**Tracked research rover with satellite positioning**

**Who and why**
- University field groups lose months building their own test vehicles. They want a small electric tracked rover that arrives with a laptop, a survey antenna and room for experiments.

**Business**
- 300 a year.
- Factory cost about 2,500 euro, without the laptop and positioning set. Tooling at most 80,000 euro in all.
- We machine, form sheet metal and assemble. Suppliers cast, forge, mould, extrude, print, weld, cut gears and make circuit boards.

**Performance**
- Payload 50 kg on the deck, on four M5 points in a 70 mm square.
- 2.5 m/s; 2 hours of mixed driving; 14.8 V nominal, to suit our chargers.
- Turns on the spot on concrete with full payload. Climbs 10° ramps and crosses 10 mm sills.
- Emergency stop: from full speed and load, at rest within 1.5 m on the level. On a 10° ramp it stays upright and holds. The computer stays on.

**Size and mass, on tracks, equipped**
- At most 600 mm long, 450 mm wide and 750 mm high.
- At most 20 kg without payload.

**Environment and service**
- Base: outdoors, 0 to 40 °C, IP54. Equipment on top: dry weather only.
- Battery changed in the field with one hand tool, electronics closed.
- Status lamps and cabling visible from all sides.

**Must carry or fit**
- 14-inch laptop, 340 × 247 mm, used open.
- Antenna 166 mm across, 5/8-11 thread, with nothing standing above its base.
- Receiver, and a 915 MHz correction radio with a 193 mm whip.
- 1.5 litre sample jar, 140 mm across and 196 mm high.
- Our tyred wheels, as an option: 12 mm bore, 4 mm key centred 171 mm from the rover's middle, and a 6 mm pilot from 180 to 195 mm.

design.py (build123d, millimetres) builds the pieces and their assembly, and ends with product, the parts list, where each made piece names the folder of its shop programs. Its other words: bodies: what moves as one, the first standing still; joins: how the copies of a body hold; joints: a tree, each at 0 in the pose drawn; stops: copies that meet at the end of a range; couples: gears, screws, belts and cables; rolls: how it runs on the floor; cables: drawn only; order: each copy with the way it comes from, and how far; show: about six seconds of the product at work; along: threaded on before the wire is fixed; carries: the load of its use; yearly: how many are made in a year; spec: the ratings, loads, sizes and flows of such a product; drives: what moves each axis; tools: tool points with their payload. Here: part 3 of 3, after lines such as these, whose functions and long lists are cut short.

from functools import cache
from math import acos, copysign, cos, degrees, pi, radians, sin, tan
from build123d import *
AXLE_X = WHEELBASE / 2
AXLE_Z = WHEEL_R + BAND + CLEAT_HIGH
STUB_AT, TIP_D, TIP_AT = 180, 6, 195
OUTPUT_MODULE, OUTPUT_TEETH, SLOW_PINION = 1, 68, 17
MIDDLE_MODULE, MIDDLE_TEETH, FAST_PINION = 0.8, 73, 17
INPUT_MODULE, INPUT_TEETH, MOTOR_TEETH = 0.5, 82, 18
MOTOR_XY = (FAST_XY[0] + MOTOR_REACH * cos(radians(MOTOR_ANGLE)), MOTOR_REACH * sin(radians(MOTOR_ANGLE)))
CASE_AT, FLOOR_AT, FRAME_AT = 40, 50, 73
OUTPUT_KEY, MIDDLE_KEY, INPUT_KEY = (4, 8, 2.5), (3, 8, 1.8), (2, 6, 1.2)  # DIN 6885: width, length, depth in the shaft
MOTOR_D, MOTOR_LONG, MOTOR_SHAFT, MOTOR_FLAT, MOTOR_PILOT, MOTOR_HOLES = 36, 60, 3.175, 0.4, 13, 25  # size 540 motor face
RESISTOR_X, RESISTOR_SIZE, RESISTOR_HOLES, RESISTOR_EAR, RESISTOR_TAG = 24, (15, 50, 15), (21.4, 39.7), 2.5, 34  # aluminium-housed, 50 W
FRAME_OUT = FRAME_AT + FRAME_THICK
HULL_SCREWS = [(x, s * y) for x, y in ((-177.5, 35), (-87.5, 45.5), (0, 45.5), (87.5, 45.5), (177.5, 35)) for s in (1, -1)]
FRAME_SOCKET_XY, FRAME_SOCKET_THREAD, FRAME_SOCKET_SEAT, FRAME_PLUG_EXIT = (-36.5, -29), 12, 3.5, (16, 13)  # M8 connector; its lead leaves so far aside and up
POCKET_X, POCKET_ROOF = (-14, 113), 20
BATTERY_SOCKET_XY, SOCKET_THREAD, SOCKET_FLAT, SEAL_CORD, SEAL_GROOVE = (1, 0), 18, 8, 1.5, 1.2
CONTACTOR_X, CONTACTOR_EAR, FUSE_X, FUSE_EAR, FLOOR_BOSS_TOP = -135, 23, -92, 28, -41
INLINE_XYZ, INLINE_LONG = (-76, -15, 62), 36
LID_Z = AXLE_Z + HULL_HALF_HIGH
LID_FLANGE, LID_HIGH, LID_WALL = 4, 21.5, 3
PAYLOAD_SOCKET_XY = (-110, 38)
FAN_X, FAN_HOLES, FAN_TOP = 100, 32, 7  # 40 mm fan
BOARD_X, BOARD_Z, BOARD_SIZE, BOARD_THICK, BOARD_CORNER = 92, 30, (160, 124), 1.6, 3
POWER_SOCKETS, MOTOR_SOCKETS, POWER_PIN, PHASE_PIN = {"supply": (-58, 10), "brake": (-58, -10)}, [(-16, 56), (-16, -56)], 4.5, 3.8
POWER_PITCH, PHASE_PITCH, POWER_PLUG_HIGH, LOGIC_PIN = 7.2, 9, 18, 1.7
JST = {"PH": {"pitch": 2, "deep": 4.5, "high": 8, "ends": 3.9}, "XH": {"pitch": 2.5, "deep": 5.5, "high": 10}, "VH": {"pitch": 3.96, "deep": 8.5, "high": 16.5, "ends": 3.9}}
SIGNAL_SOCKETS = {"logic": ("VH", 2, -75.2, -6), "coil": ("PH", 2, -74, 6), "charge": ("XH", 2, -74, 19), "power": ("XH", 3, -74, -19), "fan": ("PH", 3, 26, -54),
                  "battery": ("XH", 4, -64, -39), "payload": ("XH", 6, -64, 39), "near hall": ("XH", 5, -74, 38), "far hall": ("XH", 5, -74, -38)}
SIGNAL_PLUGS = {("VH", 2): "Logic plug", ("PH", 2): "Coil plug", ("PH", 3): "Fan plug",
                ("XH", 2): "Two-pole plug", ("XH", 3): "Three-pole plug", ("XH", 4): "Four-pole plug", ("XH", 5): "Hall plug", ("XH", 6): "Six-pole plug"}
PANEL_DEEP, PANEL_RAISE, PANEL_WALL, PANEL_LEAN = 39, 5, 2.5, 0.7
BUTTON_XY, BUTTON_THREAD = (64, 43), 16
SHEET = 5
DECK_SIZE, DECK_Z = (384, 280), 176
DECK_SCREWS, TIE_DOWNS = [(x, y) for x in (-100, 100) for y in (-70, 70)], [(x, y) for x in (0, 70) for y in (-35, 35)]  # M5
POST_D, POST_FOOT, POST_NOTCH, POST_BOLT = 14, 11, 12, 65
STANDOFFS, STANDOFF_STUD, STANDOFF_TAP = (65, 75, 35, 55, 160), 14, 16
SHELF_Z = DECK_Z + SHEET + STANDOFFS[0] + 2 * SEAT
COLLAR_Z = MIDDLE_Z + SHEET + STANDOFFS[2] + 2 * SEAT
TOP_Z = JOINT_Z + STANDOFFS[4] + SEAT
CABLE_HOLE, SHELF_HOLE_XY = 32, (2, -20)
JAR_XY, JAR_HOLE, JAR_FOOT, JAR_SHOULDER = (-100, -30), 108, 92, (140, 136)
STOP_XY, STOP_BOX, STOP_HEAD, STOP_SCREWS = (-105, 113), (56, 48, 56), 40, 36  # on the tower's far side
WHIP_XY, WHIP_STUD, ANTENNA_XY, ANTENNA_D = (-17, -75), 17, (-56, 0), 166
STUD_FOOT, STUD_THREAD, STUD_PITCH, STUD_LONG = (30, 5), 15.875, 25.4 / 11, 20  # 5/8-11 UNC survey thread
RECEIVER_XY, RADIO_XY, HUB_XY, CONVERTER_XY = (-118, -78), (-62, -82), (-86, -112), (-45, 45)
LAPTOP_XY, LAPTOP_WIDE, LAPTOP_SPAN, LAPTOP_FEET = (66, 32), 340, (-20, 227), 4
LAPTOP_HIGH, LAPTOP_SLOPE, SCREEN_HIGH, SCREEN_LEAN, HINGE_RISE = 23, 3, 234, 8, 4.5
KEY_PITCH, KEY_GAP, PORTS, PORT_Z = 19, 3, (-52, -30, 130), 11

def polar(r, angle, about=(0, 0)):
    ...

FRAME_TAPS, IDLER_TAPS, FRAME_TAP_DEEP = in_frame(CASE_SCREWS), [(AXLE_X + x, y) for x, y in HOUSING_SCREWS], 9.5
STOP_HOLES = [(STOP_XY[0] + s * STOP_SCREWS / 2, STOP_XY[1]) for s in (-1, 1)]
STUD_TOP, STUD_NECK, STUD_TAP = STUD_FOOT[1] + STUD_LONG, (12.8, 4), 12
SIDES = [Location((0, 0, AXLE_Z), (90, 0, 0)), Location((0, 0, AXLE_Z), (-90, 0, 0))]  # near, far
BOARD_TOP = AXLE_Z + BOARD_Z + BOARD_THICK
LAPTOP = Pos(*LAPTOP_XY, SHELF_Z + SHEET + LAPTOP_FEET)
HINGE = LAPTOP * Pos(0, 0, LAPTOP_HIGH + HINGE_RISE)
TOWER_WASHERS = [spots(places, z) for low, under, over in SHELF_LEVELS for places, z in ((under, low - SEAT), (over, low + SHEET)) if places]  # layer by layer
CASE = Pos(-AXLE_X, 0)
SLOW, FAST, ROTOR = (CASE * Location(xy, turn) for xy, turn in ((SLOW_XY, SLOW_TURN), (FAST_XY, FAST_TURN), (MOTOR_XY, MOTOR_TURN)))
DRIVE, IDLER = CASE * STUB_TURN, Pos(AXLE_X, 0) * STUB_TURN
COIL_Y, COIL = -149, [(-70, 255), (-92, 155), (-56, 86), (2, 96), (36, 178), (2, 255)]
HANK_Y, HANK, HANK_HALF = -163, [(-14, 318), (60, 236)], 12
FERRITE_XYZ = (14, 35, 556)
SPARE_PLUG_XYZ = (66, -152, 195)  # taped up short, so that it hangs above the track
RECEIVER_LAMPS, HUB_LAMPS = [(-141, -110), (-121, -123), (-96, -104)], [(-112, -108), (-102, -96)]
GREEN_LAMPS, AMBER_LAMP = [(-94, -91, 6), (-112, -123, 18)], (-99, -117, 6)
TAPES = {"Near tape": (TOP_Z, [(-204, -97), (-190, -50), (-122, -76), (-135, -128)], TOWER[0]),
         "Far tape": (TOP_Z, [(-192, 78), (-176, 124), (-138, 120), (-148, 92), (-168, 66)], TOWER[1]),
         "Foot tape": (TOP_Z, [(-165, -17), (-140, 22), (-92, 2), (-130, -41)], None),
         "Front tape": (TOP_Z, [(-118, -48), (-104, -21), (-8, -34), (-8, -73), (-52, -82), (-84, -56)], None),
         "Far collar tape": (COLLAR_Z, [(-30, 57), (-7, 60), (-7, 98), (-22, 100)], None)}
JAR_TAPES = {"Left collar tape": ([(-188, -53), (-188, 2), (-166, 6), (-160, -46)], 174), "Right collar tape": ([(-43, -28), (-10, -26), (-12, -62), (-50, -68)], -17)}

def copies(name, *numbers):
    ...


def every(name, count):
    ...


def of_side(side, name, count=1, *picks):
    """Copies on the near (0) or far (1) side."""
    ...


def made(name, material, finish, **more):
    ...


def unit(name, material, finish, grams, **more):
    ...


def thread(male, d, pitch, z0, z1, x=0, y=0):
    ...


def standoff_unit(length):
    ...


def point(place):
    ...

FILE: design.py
def lead(d, finish, *corners, sweep=0):
    """A cable on the chassis through these corners, each rounded to a bend that it bears; a loose one sweeps wider where it has room."""
    corners = [Vector(c) for c in corners]
    legs = [b - a for a, b in zip(corners, corners[1:])]
    through = [(corners[0], legs[0].normalized())]
    for corner, before, after in zip(corners[1:], legs, legs[1:]):
        turn = tan(radians(before.get_angle(after)) / 2)
        reach = max(BEND * d * turn, min(sweep * turn, 0.48 * before.length, 0.48 * after.length))
        through += [(corner + way * hand * reach, way) for hand, way in ((-1, before.normalized()), (1, after.normalized()))]
    through.append((corners[-1], legs[-1].normalized()))
    return {"d": d, "finish": finish, "through": [["chassis", list(p), list(way)] for p, way in through]}


def hanging(inset, *order):
    """Corners of the hanging coil, that far inside its middle turn."""
    out = []
    for k in order:
        before, here, after = (Vector(*COIL[(k + step) % len(COIL)]) for step in (-1, 0, 1))
        a, b = (here - before).normalized(), (after - here).normalized()
        corner = here + (b - a).normalized() * inset / cos(radians(a.get_angle(b)) / 2)
        out.append((corner.X, COIL_Y, corner.Y))
    return out


def hanked(end, hand, y):
    (x0, z0), (x1, z1) = HANK
    across = Vector(z0 - z1, 0, x1 - x0).normalized() * HANK_HALF * hand
    return Vector(HANK[end][0], HANK_Y + y, HANK[end][1]) + across


def into(name, z):
    """The last two corners of a lead that comes down into a signal plug from the height z."""
    series, _, x, y = SIGNAL_SOCKETS[name]
    return (BOARD_X + x, y, z), (BOARD_X + x, y, BOARD_TOP + JST[series]["high"])


JST_AMPS = {"PH": 2, "XH": 3, "VH": 10}
RATED_TORQUE, PEAK_TORQUE = 6, 21  # N m; a spin turn with the full payload takes 15 at a floor friction of 0.8, and 20 at 1.1
BEND, SWEEP = 3.3, 80  # least bend of a cable in diameters, and the radius that a loose one takes
PLASTIC, GEAR_STEEL, ORANGE = "black plastic", "case-hardening steel 16MnCr5", "#ff4a2e plastic"
MOTOR = "brushless inrunner motor 3660, 2050 rpm/V, 16.8 V 70 A, with Hall sensors"
LAPTOP_UNIT, ANTENNA_UNIT = "14-inch laptop with friction hinge and its own battery", "GNSS survey antenna 166 mm, 5 V, TNC, 5/8-11 thread"
RECEIVER_UNIT, HUB_UNIT, JAR_UNIT = "RTK GNSS receiver 5 V 3 W", "USB hub with RS-232 adapter 5 V", "wide-neck jar 1.5 l with domed lid"
STOP_UNIT = "emergency stop in its box, 40 mm mushroom, latching, twist to release, 24 V 3 A"
SOCKET_THREADS, BUTTON_THREADS = [thread(True, SOCKET_THREAD, 1, 0, -12)], [thread(True, BUTTON_THREAD, 1, 0, -14)]
TAPE_NAMES = [*TAPES, *JAR_TAPES, "Corner tape", "Middle tape", "Laptop tape", "Coil tape", "Wide coil tape", "Hanger tape"]

pieces = {
    **made("Hull tub", "PC", PLASTIC), **made("Hull lid", "PC", PLASTIC), **made("Side panel", "PC", PLASTIC),
    **made("Lid gasket", "foam", "black rubber"), **made("Side gasket", "foam", "black rubber"), **made("Door gasket", "foam", "black rubber"),
    **made("Drive frame", "aluminium 6061-T6", "black anodised aluminium"),
    **made("Gear case", "aluminium 6061-T6", "aluminium"), **made("Idler housing", "aluminium 6061-T6", "black anodised aluminium"),
    **made("Wheel hub", "aluminium 6061-T6", "black anodised aluminium"), **made("Deck carrier", "aluminium 5052-H32", "black anodised aluminium"),
    **made("Drive axle", "stainless steel 420", "stainless steel"), **made("Idler axle", "stainless steel 420", "stainless steel"),
    **made("Output gear", GEAR_STEEL, "steel"), **made("Middle gear", GEAR_STEEL, "steel"), **made("Input gear", GEAR_STEEL, "steel"),
    **made("Slow shaft", GEAR_STEEL, "steel"), **made("Fast shaft", GEAR_STEEL, "steel"), **made("Motor pinion", GEAR_STEEL, "steel"),
    **made("Wheel", "PA6-GF30", PLASTIC), **made("Track", "rubber NR", "black rubber"), **made("Skid", "acetal (POM)", PLASTIC),
    **made("Battery door", "aluminium 5052-H32", "black anodised aluminium"), **made("Main board", "FR4", "green plastic"),
    **made("Deck post", "aluminium 6061-T6", "aluminium"),
    **made("Antenna stud", "stainless steel 304", "stainless steel", threads=[thread(True, STUD_THREAD, STUD_PITCH, STUD_FOOT[1] + STUD_NECK[1], STUD_TOP)]),
    **made("Deck", "acrylic", "clear"), **made("Laptop shelf", "acrylic", "clear"), **made("Middle shelf", "acrylic", "clear"),
    **made("Jar collar", "acrylic", "clear"), **made("Top shelf", "acrylic", "clear"),
    **{name: {"bought": size} for name, size in {
        "Motor screw": "ISO4762 M3x8", "Case screw": "ISO4762 M4x40", "Frame screw": "ISO4762 M4x10", "Skid screw": "ISO4762 M4x12", "Set screw": "ISO4026 M2.5x3",
        "Panel screw": "ISO7380 M4x8", "Door screw": "ISO7380 M4x12", "Floor screw": "ISO7380 M4x8", "Board screw": "ISO7380 M3x6", "Lid screw": "ISO7380 M4x12",
        "Shelf screw": "ISO7380 M4x12", "Deck screw": "ISO7380 M5x12", "Socket seal": "ORING 18x1.5", "Stud screw": "ISO7380 M6x16", "Fan screw": "TAPPING 2.9x16", "Standoff nut": "ISO10511 M4",
        "Whip nut": "ISO7040 M6", "Side insert": "INSERT M4x6", "Floor insert": "INSERT M4x6", "Board insert": "INSERT M3x6",
        "Housing screw": "ISO7380 M5x12", "Housing washer": "ISO7089 M5", "Housing seal": "ORING 42x1.5", "Tension screw": "ISO4762 M4x35", "Tension washer": "ISO7089 M4",
        "Post bolt": f"ISO4762 M6x{POST_BOLT}", "Post washer": "ISO7089 M6", "Carrier nut": "CLINCH M5", "Resistor screw": "ISO7380 M3x8", "Stop screw": "ISO7380 M4x12",
        "Dowel": "ISO2338 4x12", "Axle bearing outer": "BEARING 6001", "Axle bearing inner": "BEARING 6001",
        "Lay bearing outer": "BEARING 696", "Lay bearing inner": "BEARING 696"}.items()},
    **{f"{name} washer": unit(f"large washer ISO 7093 M{d}", "stainless steel 304", "stainless steel", grams) for name, d, grams in (("Standoff", 4, 0.8), ("Tower", 4, 0.8), ("Shelf", 4, 0.8), ("Stop", 4, 0.8), ("Deck", 5, 1.5), ("Stud", 6, 2.8))},
    "Door spacer": unit("spacer 4.3 x 8 x 2", "stainless steel 304", "stainless steel", 0.6),
    "Wheel clip": {"bought": "DIN6799 9", "finish": "blackened steel"}, "Wave washer": {"bought": "DIN137 M12", "finish": "blackened steel"},
    "Circlip": unit("internal circlip DIN 472 28 x 1.2", "spring steel", "blackened steel", 1.8, flexible=True),
    **{name: unit(f"parallel key DIN 6885 A {key[0]} x {key[0]} x {key[1]}", "steel C45", "steel", round(0.007 * key[0] ** 2 * key[1], 1))
       for name, key in (("Output key", OUTPUT_KEY), ("Middle key", MIDDLE_KEY), ("Input key", INPUT_KEY))},
    "Cross pin": unit("heavy coiled spring pin ISO 8748 4 x 24, hardened", "stainless steel 420", "stainless steel", 2),
    "Track ply": unit("endless woven aramid belt ply 990 x 45 x 0.8", "fabric", "black rubber", 26),
    "Shaft seal": unit("lip seal DIN 3760 12 x 22 x 5", "rubber NBR", "black rubber", 3),
    "Motor stator": unit(MOTOR, "aluminium 6061-T6", "blue paint", 178, threads=[thread(False, 3, 0.5, 0, -6, 0, s * MOTOR_HOLES / 2) for s in (-1, 1)]),
    "Motor rotor": unit(MOTOR, "steel C45", "steel", 54),
    "Battery": unit("lithium-ion pack 4S8P 14.8 V 290 Wh, 80 A, with protection board, thermistor, data bus and a grip", "ABS V0", "dark grey plastic", 2200),
    "Battery socket": unit("sealed blind-mate panel socket M18 with a flat, 2 poles 80 A and 4 signal poles", "PBT-GF30 V0", PLASTIC, 22, threads=SOCKET_THREADS),
    "Payload socket": unit("sealed panel socket M18 with a flat, and its plug, 6 poles 5 A", "PBT-GF30 V0", PLASTIC, 16, threads=SOCKET_THREADS),
    "Socket nut": unit("panel nut M18 x 1", "brass C360", "nickel", 5, threads=[thread(False, SOCKET_THREAD, 1, 0, 4)]),
    "Stop box": unit(STOP_UNIT, "PC", "yellow plastic", 70, threads=[thread(False, 4, 0.7, 0, 8, x - STOP_XY[0]) for x, _ in STOP_HOLES]),
    "Stop button": unit(STOP_UNIT, "PA6", "red plastic", 30),
    "Power button": unit("latching push switch 16 mm, IP67, 24 V 3 A", "PBT-GF30 V0", "#e0452e plastic", 14, threads=BUTTON_THREADS),
    "Charge socket": unit("sealed keyed charge socket 16 mm with cap, 24 V 5 A", "PBT-GF30 V0", PLASTIC, 14, threads=BUTTON_THREADS),
    "Frame socket": unit("sealed M8 bulkhead socket, 4 A, thread M12 x 1.5, with its lead", "brass C360", "nickel", 12,
                         threads=[thread(True, FRAME_SOCKET_THREAD, 1.5, 0, -8), thread(True, 8, 1, FRAME_SOCKET_SEAT, FRAME_SOCKET_SEAT + 6)]),

    "Frame plug": unit("sealed angled M8 plug, keyed, 4 A", "TPU", PLASTIC, 6, threads=[thread(False, 8, 1, 0, 7)]),
    "Brake resistor": unit("aluminium-housed resistor 0.5 ohm 50 W", "aluminium 6063-T6", "#b8963e paint", 32),
    "Button nut": unit("ring nut M16 x 1", "brass C360", "nickel", 3, threads=[thread(False, BUTTON_THREAD, 1, 0, 3)]),
    "Contactor": unit("power relay 80 A, class H coil 12 V 1.6 W", "PA6-GF30 V0", PLASTIC, 60),
    "Main fuse": unit("MIDI fuse 70 A 32 V in its holder", "PA6-GF30 V0", "dark grey plastic", 35),
    "Logic fuse": unit("self-resetting fuse 5 A 30 V, in an inline sleeve", "PA6", PLASTIC, 7),
    "Fan": unit("fan 40 x 40 x 10, 5 V 0.6 W", "PBT-GF30", PLASTIC, 14),
    "Supply plug": unit("XT60 socket and plug, 60 A, 120 A for seconds", "PA6", "yellow plastic", 7),
    "Brake plug": unit("XT60 socket and plug, 60 A, with the female half on the board", "PA6", "yellow plastic", 7),
    "Motor plug": unit("keyed three-pole socket and plug, 45 A, 90 A for seconds", "PA6", "yellow plastic", 10),
    **{name: unit(f"JST {series} socket and plug, {poles} poles {JST_AMPS[series]} A", "PA6", "white plastic", 1) for (series, poles), name in SIGNAL_PLUGS.items()},
    **{f"{name} standoff": standoff_unit(length) for name, length in zip(("Deck", "Shelf", "Middle", "Collar", "Top"), STANDOFFS)},
    "Antenna base": unit(ANTENNA_UNIT, "aluminium A380", "#6a6c6e paint", 290, threads=[thread(False, STUD_THREAD, STUD_PITCH, 0, STUD_LONG + 2)]),
    "Radome": unit(ANTENNA_UNIT, "ASA", "#e4e6e8 plastic", 90),
    "Radio whip": unit("whip antenna 915 MHz with bulkhead stud", "TPU", PLASTIC, 25, threads=[thread(True, 6, 1, 0, -WHIP_STUD)]),
    "Jar": unit(JAR_UNIT, "HDPE", "#ece8ec plastic", 105, prop=True), "Jar lid": unit(JAR_UNIT, "HDPE", "#f2ead2 plastic", 25, prop=True),
    "Receiver": unit(RECEIVER_UNIT, "FR4", "#25245a plastic", 90), "Receiver lamp": unit(RECEIVER_UNIT, "acrylic", "#2a35ff plastic", 0.3),
    "Green lamp": unit(RECEIVER_UNIT, "acrylic", "#35e060 plastic", 0.3), "Amber lamp": unit(RECEIVER_UNIT, "acrylic", "#f0b030 plastic", 0.3),
    "Radio": unit("correction radio 915 MHz, 5 V 2 W", "ABS", PLASTIC, 95),
    "Hub": unit(HUB_UNIT, "ABS", PLASTIC, 55), "Hub lamp": unit(HUB_UNIT, "acrylic", "#2a35ff plastic", 0.3),
    "Converter": unit("fused step-down converter, 9 to 36 V in, 5 V 5 A out", "aluminium 6063-T6", "dark grey paint", 110),
    "Laptop base": unit(LAPTOP_UNIT, "aluminium 6061-T6", "#a39b88 paint", 1400), "Keyboard": unit(LAPTOP_UNIT, "ABS", "#f3ecd4 plastic", 100),
    "Laptop lid": unit(LAPTOP_UNIT, "aluminium 6061-T6", "aluminium", 320), "Screen": unit(LAPTOP_UNIT, "glass", "#2c2c2c plastic", 180),
    "Laptop key": unit(LAPTOP_UNIT, "ABS", "#f3ecd4 plastic", 0.2),
    "USB plug": unit("USB plug", "PVC", PLASTIC, 8), "Wireless stick": unit("USB wireless stick", "ABS", PLASTIC, 14),
    "Spare plug": unit("barrel plug 5.5 x 2.1", "PVC", PLASTIC, 6), "Ferrite": unit("clip-on ferrite for 5 mm cable", "ferrite", PLASTIC, 9),
    "Corner pad": unit("self-adhesive foam corner guard", "foam", "#cfdccb plastic", 0.5),
    **{name: unit("orange cloth tape, torn from the roll", "fabric", ORANGE, 1) for name in TAPE_NAMES},
    "Hank tape": unit("grey cloth tape, torn from the roll", "fabric", "#9aa3ab plastic", 1),
}


def put(what, way=(0, 0, 1), travel=30, **more):
    return {"put": [what] if isinstance(what, str) else what, "from": list(way), "travel": travel, **more}


def group(name, *steps):
    return {"group": name, "steps": list(steps)}


def first(what):
    return {"put": [what] if isinstance(what, str) else what}


bodies, joins, joints, couples, drives, drive_steps, running_steps = {"chassis": []}, [], [], [], [], [], []
for k, (name, side) in enumerate(zip(("near", "far"), SIDES)):
    one = lambda piece: of_side(k, piece)[0]
    ring = lambda size, which, *picks: of_side(k, f"{size} bearing {which}", 4, *picks)
    bearing = lambda size, n: ring(size, "outer", n) + ring(size, "inner", n)
    wheel_set = lambda n: [copy for piece in ("Wheel", "Wheel hub", "Cross pin", "Wave washer", "Wheel clip") for copy in of_side(k, piece, 2, n)]
    way = lambda place, *local: list((side * place * Pos(*local)).position - (side * place).position)
    out, back = way(CASE, 0, 0, 1), way(CASE, 0, 0, -1)
    wheels, hubs, seals, pins, clips = (of_side(k, piece, 2) for piece in ("Wheel", "Wheel hub", "Shaft seal", "Cross pin", "Wheel clip"))
    shafts = {"track": (DRIVE, [*map(one, ("Drive axle", "Output gear", "Output key")), *wheel_set(1), *ring("Axle", "inner", 1, 2)]),
              "idler": (IDLER, [one("Idler axle"), *wheel_set(2), *ring("Axle", "inner", 3, 4)]),
              "slow shaft": (SLOW, [*map(one, ("Slow shaft", "Middle gear", "Middle key")), *ring("Lay", "inner", 1, 2)]),
              "fast shaft": (FAST, [*map(one, ("Fast shaft", "Input gear", "Input key")), *ring("Lay", "inner", 3, 4)]),
              "rotor": (ROTOR, [*map(one, ("Motor rotor", "Motor pinion", "Set screw"))])}
    for shaft, (place, members) in shafts.items():
        bodies[f"{name} {shaft}"] = members
        joints.append({"name": f"{name} {shaft}", "type": "hinge", "on": "chassis", "moves": f"{name} {shaft}", "at": point(side * place * Pos(0, 0, FLOOR_AT)), "axis": [0, 1, 0]})
    for follower, driver, ratio, pair in (("slow shaft", "track", OUTPUT_TEETH / SLOW_PINION, ("Slow shaft", "Output gear")),
                                          ("fast shaft", "slow shaft", MIDDLE_TEETH / FAST_PINION, ("Fast shaft", "Middle gear")),
                                          ("rotor", "fast shaft", INPUT_TEETH / MOTOR_TEETH, ("Motor pinion", "Input gear"))):
        couples.append({"follows": f"{name} {follower}", "drive": f"{name} {driver}", "ratio": -ratio, "between": [*map(one, pair)]})
    couples.append({"follows": f"{name} idler", "drive": f"{name} track", "between": wheels[::-1], "belt": one("Track")})
    # 4.66 mN m an ampere x 78.2 x 0.85 gives 6 N m at 20 A and 21 N m at 68 A; 2140 degrees a second are 2.5 m/s, at 27,900 rpm of the motor
    drives.append({"joint": f"{name} track", "by": [one("Motor stator"), one("Motor rotor")], "rated": RATED_TORQUE, "peak": PEAK_TORQUE, "speed": 2140, "brake": False})
    pressed = [*zip(ring("Axle", "inner"), map(one, ("Drive axle", "Drive axle", "Idler axle", "Idler axle"))),
               *zip(ring("Lay", "inner"), map(one, ("Slow shaft", "Slow shaft", "Fast shaft", "Fast shaft"))),
               *zip(pins, map(one, ("Drive axle", "Idler axle"))), *zip(seals, map(one, ("Drive frame", "Idler housing"))),
               *((copy, one("Drive frame")) for copy in of_side(k, "Dowel", 2)),
               *((one(gear), one(shaft)) for gear, shaft in (("Output gear", "Drive axle"), ("Middle gear", "Slow shaft"), ("Input gear", "Fast shaft")))]
    joins += [[a, b, "press"] for a, b in pressed] + [[a, one(b), "snap"] for a, b in zip(clips, ("Drive axle", "Idler axle"))]
    joins += [[one("Circlip"), one("Idler housing"), "snap"], [one("Track"), one("Track ply"), "overmould"], *([wheel, hub, "overmould"] for wheel, hub in zip(wheels, hubs))]
    # A bearing is pressed onto its shaft by its inner ring; the outer ring then slides into its seat, so that no force goes through the balls
    on_shaft = lambda size, n: (put(bearing(size, n), back, 15), put(bearing(size, n + 1), out, 130))
    keyed_on = lambda shaft, place, size, direction, *bearings: group(f"{name} {size} set", first(one(shaft)), put(one(f"{size} key"), way(place, 1, 0, 0), 10), put(one(f"{size} gear"), direction, 30), *on_shaft(*bearings))
    # The set screw goes in with thread locker, and the gear case is packed with grease before it is closed; neither has a step
    drive_steps += [
        group(f"{name} motor", first([one("Motor stator"), one("Motor rotor")]), put(one("Motor pinion"), out, 20), put(one("Set screw"), way(ROTOR, 1, 0, 0), 8)),
        keyed_on("Drive axle", DRIVE, "Output", back, "Axle", 1), keyed_on("Slow shaft", SLOW, "Middle", out, "Lay", 1), keyed_on("Fast shaft", FAST, "Input", back, "Lay", 3),
        group(f"{name} train", first(f"@{name} Middle set"), put(f"@{name} Output set", way(CASE, -1, 0, 0), 30), put(f"@{name} Input set", way(CASE, 1, 0, 0), 25)),
        group(f"{name} gearbox", first(one("Gear case")), put(f"@{name} motor", back, 30), put(of_side(k, "Motor screw", 2), out, 45), put(f"@{name} train", out, 40)),
        group(f"{name} idler shaft", first(one("Idler axle")), *on_shaft("Axle", 3)),
        group(f"{name} idler set", first(one("Idler housing")), put(f"@{name} idler shaft", back, 165), put(one("Circlip"), back, 10), put(seals[1], out, 115)),
        group(f"{name} drive", first(one("Drive frame")), put(of_side(k, "Dowel", 2), back, 15), put(one("Frame socket"), out, 15), put(f"@{name} gearbox", back, 130),
              put(of_side(k, "Case screw", len(FRAME_TAPS)), back, 45), put(one("Brake resistor"), back, 65), put(of_side(k, "Resistor screw", 2), back, 20), put(seals[0], out, 115),
              put(one("Housing seal"), out, 15), put(f"@{name} idler set", out, 60), put(one("Tension washer"), (1, 0, 0), 10), put(one("Tension screw"), (1, 0, 0), 40),
              put(of_side(k, "Housing washer", 4), out, 10), put(of_side(k, "Housing screw", 4), out, 15), *(put(pin, way(DRIVE, 1, 0, 0), 30) for pin in pins)),
        put(one("Side gasket"), out, 15), put(f"@{name} drive", out, 115), put(of_side(k, "Frame screw", len(HULL_SCREWS)), out, 20)]
    running_steps += [
        put(one("Skid"), (0, 0, -1), 10), put(of_side(k, "Skid screw", 2), (0, 0, -1), 20),
        group(f"{name} panel", first(one("Side panel")), put(("Power button-1", "Charge socket-1")[k], out, 30), put(one("Button nut"), back, 40)),
        put(one("Frame plug"), out, 15), put(f"@{name} panel", out, 45), put(of_side(k, "Panel screw", 4), out, 50),
        *(group(f"{name} wheel {n}", first(hub), put(wheel, out, 50)) for n, (wheel, hub) in enumerate(zip(wheels, hubs), 1)),
        group(f"{name} belt", first(one("Track ply")), {"put": [one("Track")], "in_place": "poured"}),
        group(f"{name} wheels", first(f"@{name} wheel 1"), put(f"@{name} wheel 2", out, 50), {"put": [f"@{name} belt"], "in_place": "wound"}), put(f"@{name} wheels", out, 110),
        put(of_side(k, "Wave washer", 2), out, 80), put(clips, way(DRIVE, -1, 0, 0), 10)]

# The hinge would open to 135 degrees, but on this rover the lid meets the radio's whip first
LID_BACK, LID_SHUT = -11, SCREEN_LEAN + 90 + LAPTOP_SLOPE
bodies["screen"] = ["Laptop lid-1", "Screen-1"]
joints.append({"name": "laptop lid", "type": "hinge", "on": "chassis", "moves": "screen", "at": point(HINGE), "axis": [0, 1, 0],
               "range": [LID_BACK, LID_SHUT], "holds_by": ["Laptop lid-1", "Laptop base-1"]})
PLUGS = ["Supply plug-1", "Brake plug-1", *every("Motor plug", 2), "Logic plug-1", "Coil plug-1", "Fan plug-1",
         "Two-pole plug-1", "Three-pole plug-1", "Four-pole plug-1", *every("Hall plug", 2), "Six-pole plug-1"]
CARRIER_NUTS = every("Carrier nut", len(DECK_SCREWS + TIE_DOWNS))
INSERTS = every("Side insert", 2 * len(HULL_SCREWS)) + every("Floor insert", 8) + every("Board insert", 4)
joins += [[copy, "Hull tub-1", "press"] for copy in INSERTS] + [[copy, "Main board-1", "solder"] for copy in PLUGS] + [[copy, "Deck carrier-1", "press"] for copy in CARRIER_NUTS]
joins += [[copy, "Laptop base-1", "press"] for copy in (*every("USB plug", 2), "Wireless stick-1")] + [["Jar-1", "Middle shelf-1", "rests"]]
joins += [[copy, on, "glue"] for on, stuck in {
    "Battery door-1": ["Door gasket-1"], "Deck-1": ["Hub-1", "Converter-1"], "Laptop base-1": ["Laptop tape-1"], "Middle shelf-1": ["Middle tape-1"],
    "Laptop shelf-1": ["Receiver-1", "Radio-1", "Laptop base-1", "Laptop tape-1", "Hanger tape-1"],
    "Jar collar-1": ["Left collar tape-1", "Right collar tape-1", "Far collar tape-1", *copies("Corner pad", 5, 6)], "Jar-1": ["Left collar tape-1", "Right collar tape-1"],
    "Top shelf-1": ["Near tape-1", "Far tape-1", "Foot tape-1", "Front tape-1", "Corner tape-1", *every("Corner pad", 4)]}.items() for copy in stuck]


def washers(layer):
    """Lays one layer of the tower's washers, counted from the deck up."""
    before = sum(map(len, TOWER_WASHERS[:layer]))
    return put(copies("Tower washer", *range(before + 1, before + len(TOWER_WASHERS[layer]) + 1)), travel=10)


BELOW = (0, 0, -1)
order = [
    first("Hull tub-1"),
    put(of_side(0, "Side insert", len(HULL_SCREWS)), (0, -1, 0), 10), put(of_side(1, "Side insert", len(HULL_SCREWS)), (0, 1, 0), 10),
    put(every("Floor insert", 4), BELOW, 10), put(copies("Floor insert", 5, 6, 7, 8) + every("Board insert", 4), travel=110),
    put("Socket seal-1", BELOW, 80), put("Battery socket-1", BELOW, 95), put("Socket nut-1", travel=40), put(["Contactor-1", "Main fuse-1"], travel=100), put(every("Floor screw", 4), travel=105),
    put("Logic fuse-1", travel=70),
    *drive_steps,
    group("board", first("Main board-1"), put(PLUGS, travel=10)), put("@board"), put(every("Board screw", 4)),
    group("lid", first("Hull lid-1"), put("Socket seal-2", travel=10), put("Payload socket-1", travel=20), put("Socket nut-2", BELOW, 25), put("Fan-1", BELOW, 15), put(every("Fan screw", 4), BELOW, 20), put("Lid gasket-1", BELOW, 10)),
    put("@lid"), put(every("Lid screw", 8)), *running_steps,
    put("Battery-1", BELOW, 95), group("door", first("Battery door-1"), put("Door gasket-1", travel=10), put(every("Door spacer", 4), travel=10)), put("@door", BELOW, 25), put(every("Door screw", 4), BELOW, 25),
    group("carrier", first("Deck carrier-1"), put(CARRIER_NUTS, BELOW, 25)),
    put(every("Deck post", 4)), put("@carrier"), put(every("Post washer", 4)), put(every("Post bolt", 4), travel=70),
    group("deck", first("Deck-1"), washers(0), put(every("Deck standoff", 6)), put(every("Standoff washer", 6), BELOW, 15), put(every("Standoff nut", 6), BELOW, 15),
          put(["Hub-1", *every("Hub lamp", len(HUB_LAMPS))], travel=70), put("Converter-1", travel=70)),
    put("@deck"), put(every("Deck washer", 4), travel=70), put(every("Deck screw", 4), travel=80), washers(1),
    group("shelf", first("Laptop shelf-1"), put(["Stop box-1", "Stop button-1"]), put(every("Stop washer", 2), BELOW), put(every("Stop screw", 2), BELOW)),
    put("@shelf"), put(every("Shelf washer", 2)), put(every("Shelf screw", 2)),
    put(["Receiver-1", *every("Receiver lamp", len(RECEIVER_LAMPS)), *every("Green lamp", len(GREEN_LAMPS)), "Amber lamp-1"]), put("Radio-1"), washers(2), put(every("Shelf standoff", 4)),
    washers(3), put("Middle shelf-1"), put("Middle tape-1"), washers(4), put(every("Middle standoff", 4)), washers(5),
    group("collar", first("Jar collar-1"), put("Radio whip-1"), put("Whip nut-1", BELOW, 15), put("Far collar tape-1"), put("Corner pad-5", (-1, -1, 0)), put("Corner pad-6", (1, -1, 0))),
    put("@collar"), put(["Jar-1", "Jar lid-1"], travel=250), put("Left collar tape-1", (-1, 0, 1)), put("Right collar tape-1", (1, 0, 1)),
    washers(6), put(every("Collar standoff", 4), travel=200), put(every("Top standoff", 4), travel=150), washers(7),
    group("top", first("Top shelf-1"), put("Antenna stud-1"), put("Stud washer-1", BELOW), put("Stud screw-1", BELOW)), put("@top"),
    put(copies("Shelf washer", 3, 4, 5, 6)), put(copies("Shelf screw", 3, 4, 5, 6)),
    *(put(f"Corner pad-{n}", way) for n, way in enumerate(((-1, -1, 0), (1, -1, 0), (1, 1, 0), (-1, 1, 0)), 1)),
    put(["Near tape-1", "Far tape-1", "Foot tape-1", "Front tape-1", "Corner tape-1"]), put(["Antenna base-1", "Radome-1"]),
    put(["Laptop base-1", "Keyboard-1", "Laptop key-1", "Laptop lid-1", "Screen-1"], (1, 0, 0.3), 200), put([*every("USB plug", 2), "Wireless stick-1"], (-1, 0, 0), 10), put("Laptop tape-1", (0, -1, 1)),
    {"put": [*every("Coil tape", 2), "Wide coil tape-1", "Hanger tape-1", "Hank tape-1"], "in_place": "wound"}, put("Ferrite-1", (1, 0, 0)), put("Spare plug-1", (0, -1, 0)),
]

# Rails
#   Battery, 12 to 16.8 V, 80 A: pack, battery socket, 70 A main fuse. The controller keeps the pack's current under 60 A, and the rover's speeding up and slowing under 2.5 m/s2.
#   Motor bus, 40 A rated and 60 A peak: main fuse, contactor, supply plug, and on the main board six polymer capacitors, and a shunt and three half bridges for each motor.
#   Logic, 2.6 A at most: main fuse, 5 A inline fuse, logic plug, 3 A fuse on the board, power button; it feeds the payload socket and the board's 5 V 1 A and 3.3 V regulators.
#   Stop loop, 0.3 A: logic rail, payload socket, stop button and back; it feeds the contactor's coil, the bus's precharge resistor and the gate drivers' 12 V regulator.
#   Charge, 16.8 V 3 A, also with the rover switched off: charge socket on the far panel, frame plug, charge plug, 4 A fuse and diode on the board, logic plug, pack.
#   Payload, 5 V 5 A: payload socket, converter, hub, receiver, radio and antenna. The laptop runs on its own battery. All fuses but the main one reset themselves.
# Loads and sensors
#   Each motor: three half bridges, a motor plug and three 4 mm2 wires, 20 A rated and 68 A peak; its Hall sensors, 5 V: a Hall plug and a five-core lead.
#   Brake resistors, 0.5 ohm each, in parallel: the brake plug, a freewheel diode and a transistor that switches them across the bus above 19.4 V, and whenever the stop loop is dead.
#   Stop button: it opens the contactor and the gate supply, and leaves logic and payload alive. The resistors brake, pulsed to 2.5 m/s2 with any load;
#   after 0.7 s six transistors short the windings, pulsed alike until it stands, and keep them shorted with the power off. Fully loaded it stops in 1.3 m from 2.5 m/s, and creeps 2 cm/s on a ramp of 10 degrees.
#   Fan, 5 V: a transistor on the board and the fan plug. Pack gauge and thermistor: the battery plug. Commands: laptop, hub, its RS-232 lead, payload socket, six-pole plug.
RED, BLACK, GREY, YELLOW, BLUE = "red rubber", "black rubber", "grey rubber", "yellow rubber", "blue rubber"
PLUG_TOP, PACK_TOP, OVER = BOARD_TOP + POWER_PLUG_HIGH, AXLE_Z + POCKET_ROOF + 15, LID_Z + 14.5
FUSE_TOP, CONTACTOR_TOP, SUPPLY_X = AXLE_Z + FLOOR_BOSS_TOP + 20, AXLE_Z + FLOOR_BOSS_TOP + 34, BOARD_X + POWER_SOCKETS["supply"][0]
(SUPPLY_MINUS, SUPPLY_PLUS), (BRAKE_PLUS, BRAKE_RETURN) = ([y + s * POWER_PITCH / 2 for s in (-1, 1)] for _, y in POWER_SOCKETS.values())
TAG_X, TAG_Y, TAG_LOW, TAG_HIGH = RESISTOR_X - AXLE_X, CASE_AT - RESISTOR_SIZE[2] / 2, AXLE_Z - RESISTOR_TAG + 1, AXLE_Z + RESISTOR_TAG
MOTOR_X, MOTOR_END, UPPER, LOWER = MOTOR_XY[0] - AXLE_X, MOTOR_LONG - CASE_AT, AXLE_Z + MOTOR_XY[1], AXLE_Z - MOTOR_XY[1]
BUTTON_Z, BUTTON_END, PAYLOAD_TOP = AXLE_Z + BUTTON_XY[1], FRAME_OUT + PANEL_DEEP - 24, LID_Z + LID_HIGH + 12
SOCKET_X, SOCKET_IN, PLUG_OUT = FRAME_SOCKET_XY[0], FRAME_OUT - 8, FRAME_OUT + FRAME_SOCKET_SEAT + FRAME_PLUG_EXIT[1]
NEAR_SOCKET_Z, FAR_SOCKET_Z = AXLE_Z + FRAME_SOCKET_XY[1], AXLE_Z - FRAME_SOCKET_XY[1]
ON_DECK, ON_SHELF, PORT_END = DECK_Z + SHEET, SHELF_Z + SHEET, (LAPTOP * Pos(LAPTOP_SPAN[0] - 26, 0, PORT_Z)).position
JAR_COIL = [(*polar(radius, -45 * step, JAR_XY), z) for turn, (radius, z) in enumerate(((53, 521), (59, 517), (53, 513), (59, 508), (53, 503), (62, 498), (70, 494))) for step in range(8)]
# The inline fuse, the ferrite, the spare plug and the tape wraps hang on their cables; the ties inside the hull and crimped lugs aren't drawn
cables = [
    lead(5, RED, (1, 3.6, PACK_TOP), (1, 3.6, OVER - 8), (FUSE_X, 15, OVER - 8), (FUSE_X, 15, FUSE_TOP)),
    lead(5, RED, (FUSE_X, -15, FUSE_TOP), (FUSE_X, -15, 88), (CONTACTOR_X + 6, -9, 88), (CONTACTOR_X + 6, -9, CONTACTOR_TOP)),
    lead(5, RED, (CONTACTOR_X + 6, 9, CONTACTOR_TOP), (CONTACTOR_X + 6, 9, OVER), (SUPPLY_X, SUPPLY_PLUS, OVER), (SUPPLY_X, SUPPLY_PLUS, PLUG_TOP)),
    lead(5, BLACK, (1, -3.6, PACK_TOP), (1, -3.6, OVER), (SUPPLY_X, SUPPLY_MINUS, OVER), (SUPPLY_X, SUPPLY_MINUS, PLUG_TOP)),
    lead(3, RED, (TAG_X, -TAG_Y, TAG_HIGH), (TAG_X, -TAG_Y, OVER), (SUPPLY_X, BRAKE_PLUS, OVER), (SUPPLY_X, BRAKE_PLUS, PLUG_TOP)),
    lead(3, RED, (TAG_X, TAG_Y, TAG_HIGH), (TAG_X, TAG_Y, TAG_HIGH + 11), (TAG_X, -TAG_Y, TAG_HIGH + 11), (TAG_X, -TAG_Y, TAG_HIGH)),
    lead(3, BLUE, (TAG_X, -TAG_Y, TAG_LOW), (TAG_X + 14, -TAG_Y, TAG_LOW), (TAG_X + 14, -TAG_Y, OVER - 5), (SUPPLY_X, BRAKE_RETURN, OVER - 5), (SUPPLY_X, BRAKE_RETURN, PLUG_TOP)),
    lead(3, BLUE, (TAG_X, TAG_Y, TAG_LOW), (TAG_X + 7, 20, TAG_LOW), (TAG_X + 7, -20, TAG_LOW), (TAG_X, -TAG_Y, TAG_LOW)),
    lead(2.5, RED, (FUSE_X + 3.5, -15, FUSE_TOP - 2), (*INLINE_XYZ[:2], FUSE_TOP - 2), INLINE_XYZ),
    lead(2.5, RED, (*INLINE_XYZ[:2], INLINE_XYZ[2] + INLINE_LONG), (*INLINE_XYZ[:2], 132), *into("logic", 132)),
    lead(3, GREY, (CONTACTOR_X - 9, 0, CONTACTOR_TOP), (CONTACTOR_X - 9, 0, 125), (-20, 11, 125), *into("coil", 125)),
    lead(3, GREY, (6, 0, PACK_TOP), (6, 0, 129), *into("battery", 129)),
    # The lid's two leads hang in loops, so that it lifts far enough to pull their plugs
    lead(3, GREY, (*PAYLOAD_SOCKET_XY, LID_Z + LID_HIGH - 15), (*PAYLOAD_SOCKET_XY, 118), (-103, 27, 100), (-103, 27, 58), (-78, 27, 58), (-78, 32, 119), (-10, 48, 119), *into("payload", 130)),
    lead(2, RED, (FAN_X + 20, -12, 126), (178, -12, 120), (178, -12, 60), (178, -34, 60), (178, -34, 120), *into("fan", 126)),
    # Blue, yellow and black are the phases U, V and W on poles 1, 2 and 3; the far socket is turned round with its bridges
    *(lead(3.5, colour, (MOTOR_X + 7 * n, MOTOR_END, UPPER - 6), (MOTOR_X + 7 * n, 34.5 - 2.5 * n, UPPER - 6), (MOTOR_X + 7 * n, 34.5 - 2.5 * n, OVER - 4),
           (BOARD_X + MOTOR_SOCKETS[0][0] + PHASE_PITCH * n, MOTOR_SOCKETS[0][1], OVER - 4), (BOARD_X + MOTOR_SOCKETS[0][0] + PHASE_PITCH * n, MOTOR_SOCKETS[0][1], PLUG_TOP))
      for n, colour in ((-1, BLUE), (0, YELLOW), (1, BLACK))),
    *(lead(3.5, colour, (MOTOR_X, -MOTOR_END, LOWER + 7 * n), (MOTOR_X, -34.5 + 2.5 * n, LOWER + 7 * n), (-24, -34.5 + 2.5 * n, LOWER + 7 * n), (-24, -34.5 + 2.5 * n, OVER - 4),
           (BOARD_X + MOTOR_SOCKETS[1][0] + PHASE_PITCH * n, MOTOR_SOCKETS[1][1], OVER - 4), (BOARD_X + MOTOR_SOCKETS[1][0] + PHASE_PITCH * n, MOTOR_SOCKETS[1][1], PLUG_TOP))
      for n, colour in ((-1, BLACK), (0, YELLOW), (1, BLUE))),
    lead(3, GREY, (MOTOR_X + 10, MOTOR_END, UPPER + 8), (MOTOR_X + 10, MOTOR_END + 10, UPPER + 8), (MOTOR_X + 10, MOTOR_END + 10, 126), *into("near hall", 126)),
    lead(3, GREY, (MOTOR_X - 10, -MOTOR_END, LOWER), (MOTOR_X - 10, -MOTOR_END - 11, LOWER), (-80, -MOTOR_END - 11, LOWER), (-80, -MOTOR_END - 11, 126), *into("far hall", 126)),
    # Each side panel is wired on the bench, and plugs into its frame from outside
    lead(3, BLACK, (BUTTON_XY[0], -BUTTON_END, BUTTON_Z), (BUTTON_XY[0], -92, BUTTON_Z), (20, -92, 110), (SOCKET_X, -PLUG_OUT, 95), (SOCKET_X, -PLUG_OUT, NEAR_SOCKET_Z + FRAME_PLUG_EXIT[0])),
    lead(3, BLACK, (SOCKET_X, -SOCKET_IN, NEAR_SOCKET_Z), (SOCKET_X, -62, NEAR_SOCKET_Z), (-22, -48, 46), (-22, -48, 125), *into("power", 125)),
    lead(3, BLACK, (-BUTTON_XY[0], BUTTON_END, BUTTON_Z), (-BUTTON_XY[0], 92, BUTTON_Z), (0, 92, 119), (0, PLUG_OUT, 60), (SOCKET_X, PLUG_OUT, 60), (SOCKET_X, PLUG_OUT, FAR_SOCKET_Z - FRAME_PLUG_EXIT[0])),
    lead(3, BLACK, (SOCKET_X, SOCKET_IN, FAR_SOCKET_Z), (SOCKET_X, 46, FAR_SOCKET_Z), (-10, 28, 125), *into("charge", 125)),
    # Three leads leave the payload's plug: power to the converter, the serial line to the hub, and the stop loop
    lead(4, BLACK, (PAYLOAD_SOCKET_XY[0] + 4, PAYLOAD_SOCKET_XY[1], PAYLOAD_TOP), (PAYLOAD_SOCKET_XY[0] + 4, PAYLOAD_SOCKET_XY[1], ON_DECK + 14), (CONVERTER_XY[0] - 29, PAYLOAD_SOCKET_XY[1], ON_DECK + 14)),
    lead(3, GREY, (PAYLOAD_SOCKET_XY[0], PAYLOAD_SOCKET_XY[1] - 4, PAYLOAD_TOP), (PAYLOAD_SOCKET_XY[0], PAYLOAD_SOCKET_XY[1] - 4, ON_DECK + 10), (PAYLOAD_SOCKET_XY[0], HUB_XY[1] + 22, ON_DECK + 10)),
    lead(3, BLACK, (PAYLOAD_SOCKET_XY[0], PAYLOAD_SOCKET_XY[1] + 4, PAYLOAD_TOP), (PAYLOAD_SOCKET_XY[0], PAYLOAD_SOCKET_XY[1] + 4, ON_DECK + 12), (*STOP_XY, ON_DECK + 12), (*STOP_XY, ON_SHELF)),
    lead(4, BLACK, (-60, CONVERTER_XY[1] - 32, ON_DECK + 8), (-60, -30, ON_DECK + 8), (-85, -45, ON_DECK + 8), (-85, HUB_XY[1] + 22, ON_DECK + 8)),
    lead(4, BLACK, (HUB_XY[0] + 45, -96, ON_DECK + 4), (-5, -96, ON_DECK + 4), (15, -120, ON_DECK + 3), (50, -135, ON_DECK + 3), (98, -134, ON_DECK + 3), (106, -108, ON_DECK + 3),
         (84, -76, ON_DECK + 3), (30, -50, ON_DECK + 3), (*SHELF_HOLE_XY, ON_DECK + 3), (*SHELF_HOLE_XY, PORT_END.Z), (PORT_END.X, LAPTOP_XY[1] + PORTS[0], PORT_END.Z), sweep=SWEEP),
    lead(4, BLACK, (-105, RECEIVER_XY[1] + 50, ON_SHELF + 4), (-105, 25, ON_SHELF + 4), (-20, 35, ON_SHELF + 4), (-4, 2, PORT_END.Z), (PORT_END.X, LAPTOP_XY[1] + PORTS[1], PORT_END.Z), sweep=SWEEP),
    lead(5, GREY, (-122, -80, ON_SHELF + 15), (-122, -80, ON_SHELF + 45), (-126, -146, ON_SHELF + 45), (-120, -144, 250), (-90, -143.5, 240), (0, -143.5, 240), (0, -120, 205), (-16, -101, ON_DECK + 11), (HUB_XY[0] + 45, -101, ON_DECK + 11)),
    lead(4, YELLOW, (-116, HUB_XY[1] - 22, ON_DECK + 9), (-116, -146, ON_DECK + 14), (-70, -143.5, 233), (22, -143.5, 233), (22, -143.5, 275), (-20, -100, 270), (RADIO_XY[0] + 24, -100, 270)),
    lead(2.5, RED, (HUB_XY[0] - 45, -98, ON_DECK + 6), (-152, -98, ON_DECK + 6), (-142, -137, ON_DECK + 3), (-36, -137, ON_DECK + 3), (-14, -122, ON_DECK + 18), (-8, -40, ON_DECK + 14), (-30, -15, ON_DECK + 8), (-30, CONVERTER_XY[1] - 32, ON_DECK + 8)),
    lead(5, BLACK, (ANTENNA_XY[0] + 52, 35, TOP_Z + 17), (FERRITE_XYZ[0], 35, TOP_Z + 17), (*FERRITE_XYZ[:2], 526), (-30, 10, 524), *JAR_COIL[:-1],
         (-30, 10, 490), (-60, 55, 440), (-130, 50, 390), (-178, 0, 386), (-180, -146, 392), (-179, -146, 345), (-106, -156, 215), *hanging(-6, 1, 2, 3, 4, 5, 0), *hanging(0, 1, 2, 3, 4, 5),
         (-72, COIL_Y, 255), (-110, -160, 265), (-110, RECEIVER_XY[1] - 49, 265), sweep=SWEEP),
    lead(3.5, BLACK, (*WHIP_XY, COLLAR_Z + SHEET - WHIP_STUD), (*WHIP_XY, 345), (8, -110, 345), (-8, -152, 338),
         *(hanked(end, hand, y) for y in (2, -2) for end, hand in ((0, 1), (1, 1), (1, -1), (0, -1))), (-42, -163, 331), (-72, -160, 316), (-72, -158, 272), (-72, RADIO_XY[1] - 45, 272), sweep=SWEEP),
    lead(4, BLACK, (CONVERTER_XY[0] + 29, 30, ON_DECK + 8), (18, 30, ON_DECK + 8), (8, COIL_Y, 218), *hanging(6, 4, 3, 2, 1, 0), (-14, COIL_Y, 249), (14, -157, 236), (*SPARE_PLUG_XYZ[:2], 225), SPARE_PLUG_XYZ, sweep=SWEEP),
]

product = {
    "name": "Tracked research rover with GNSS tower", "yearly": 300,
    "pieces": pieces, "bodies": bodies, "joins": joins, "joints": joints, "couples": couples, "drives": drives, "order": order, "cables": cables,
    "stops": [{"joint": "laptop lid", "at": at, "between": ["Laptop lid-1", other]} for at, other in ((LID_BACK, "Radio whip-1"), (LID_SHUT, "Laptop base-1"))],
    "rolls": {"along": [1, 0, 0], "wheels": [["near track", "Wheel-1"], ["far track", "Wheel-3"]], "driven_by": "near track"},
    "tools": [{"on": "Deck-1", "at": [0, 0, ON_DECK], "payload_kg": 50}],
    "carries": [{"on": ["Deck-1"], "newtons": 490}],
    "show": [{"light": True, "seconds": 0.5}, {"move": {"near track": 360, "far track": 360}, "seconds": 2}, {"move": {"near track": -180, "far track": -180}, "seconds": 2.5},
             {"move": {"near track": 0, "far track": 0}, "seconds": 1}],
    "spec": {"grams": 17000, "volts": 14.8, "run_hours": 2,
             "loads": [*({"joint": f"{name} track", "newton_metres": PEAK_TORQUE} for name in ("near", "far")),
                       {"on": "Idler axle-1", "newtons": 250, "way": [0, 0, 1], "at": [AXLE_X, 5 - TIP_AT, AXLE_Z]}]},
}
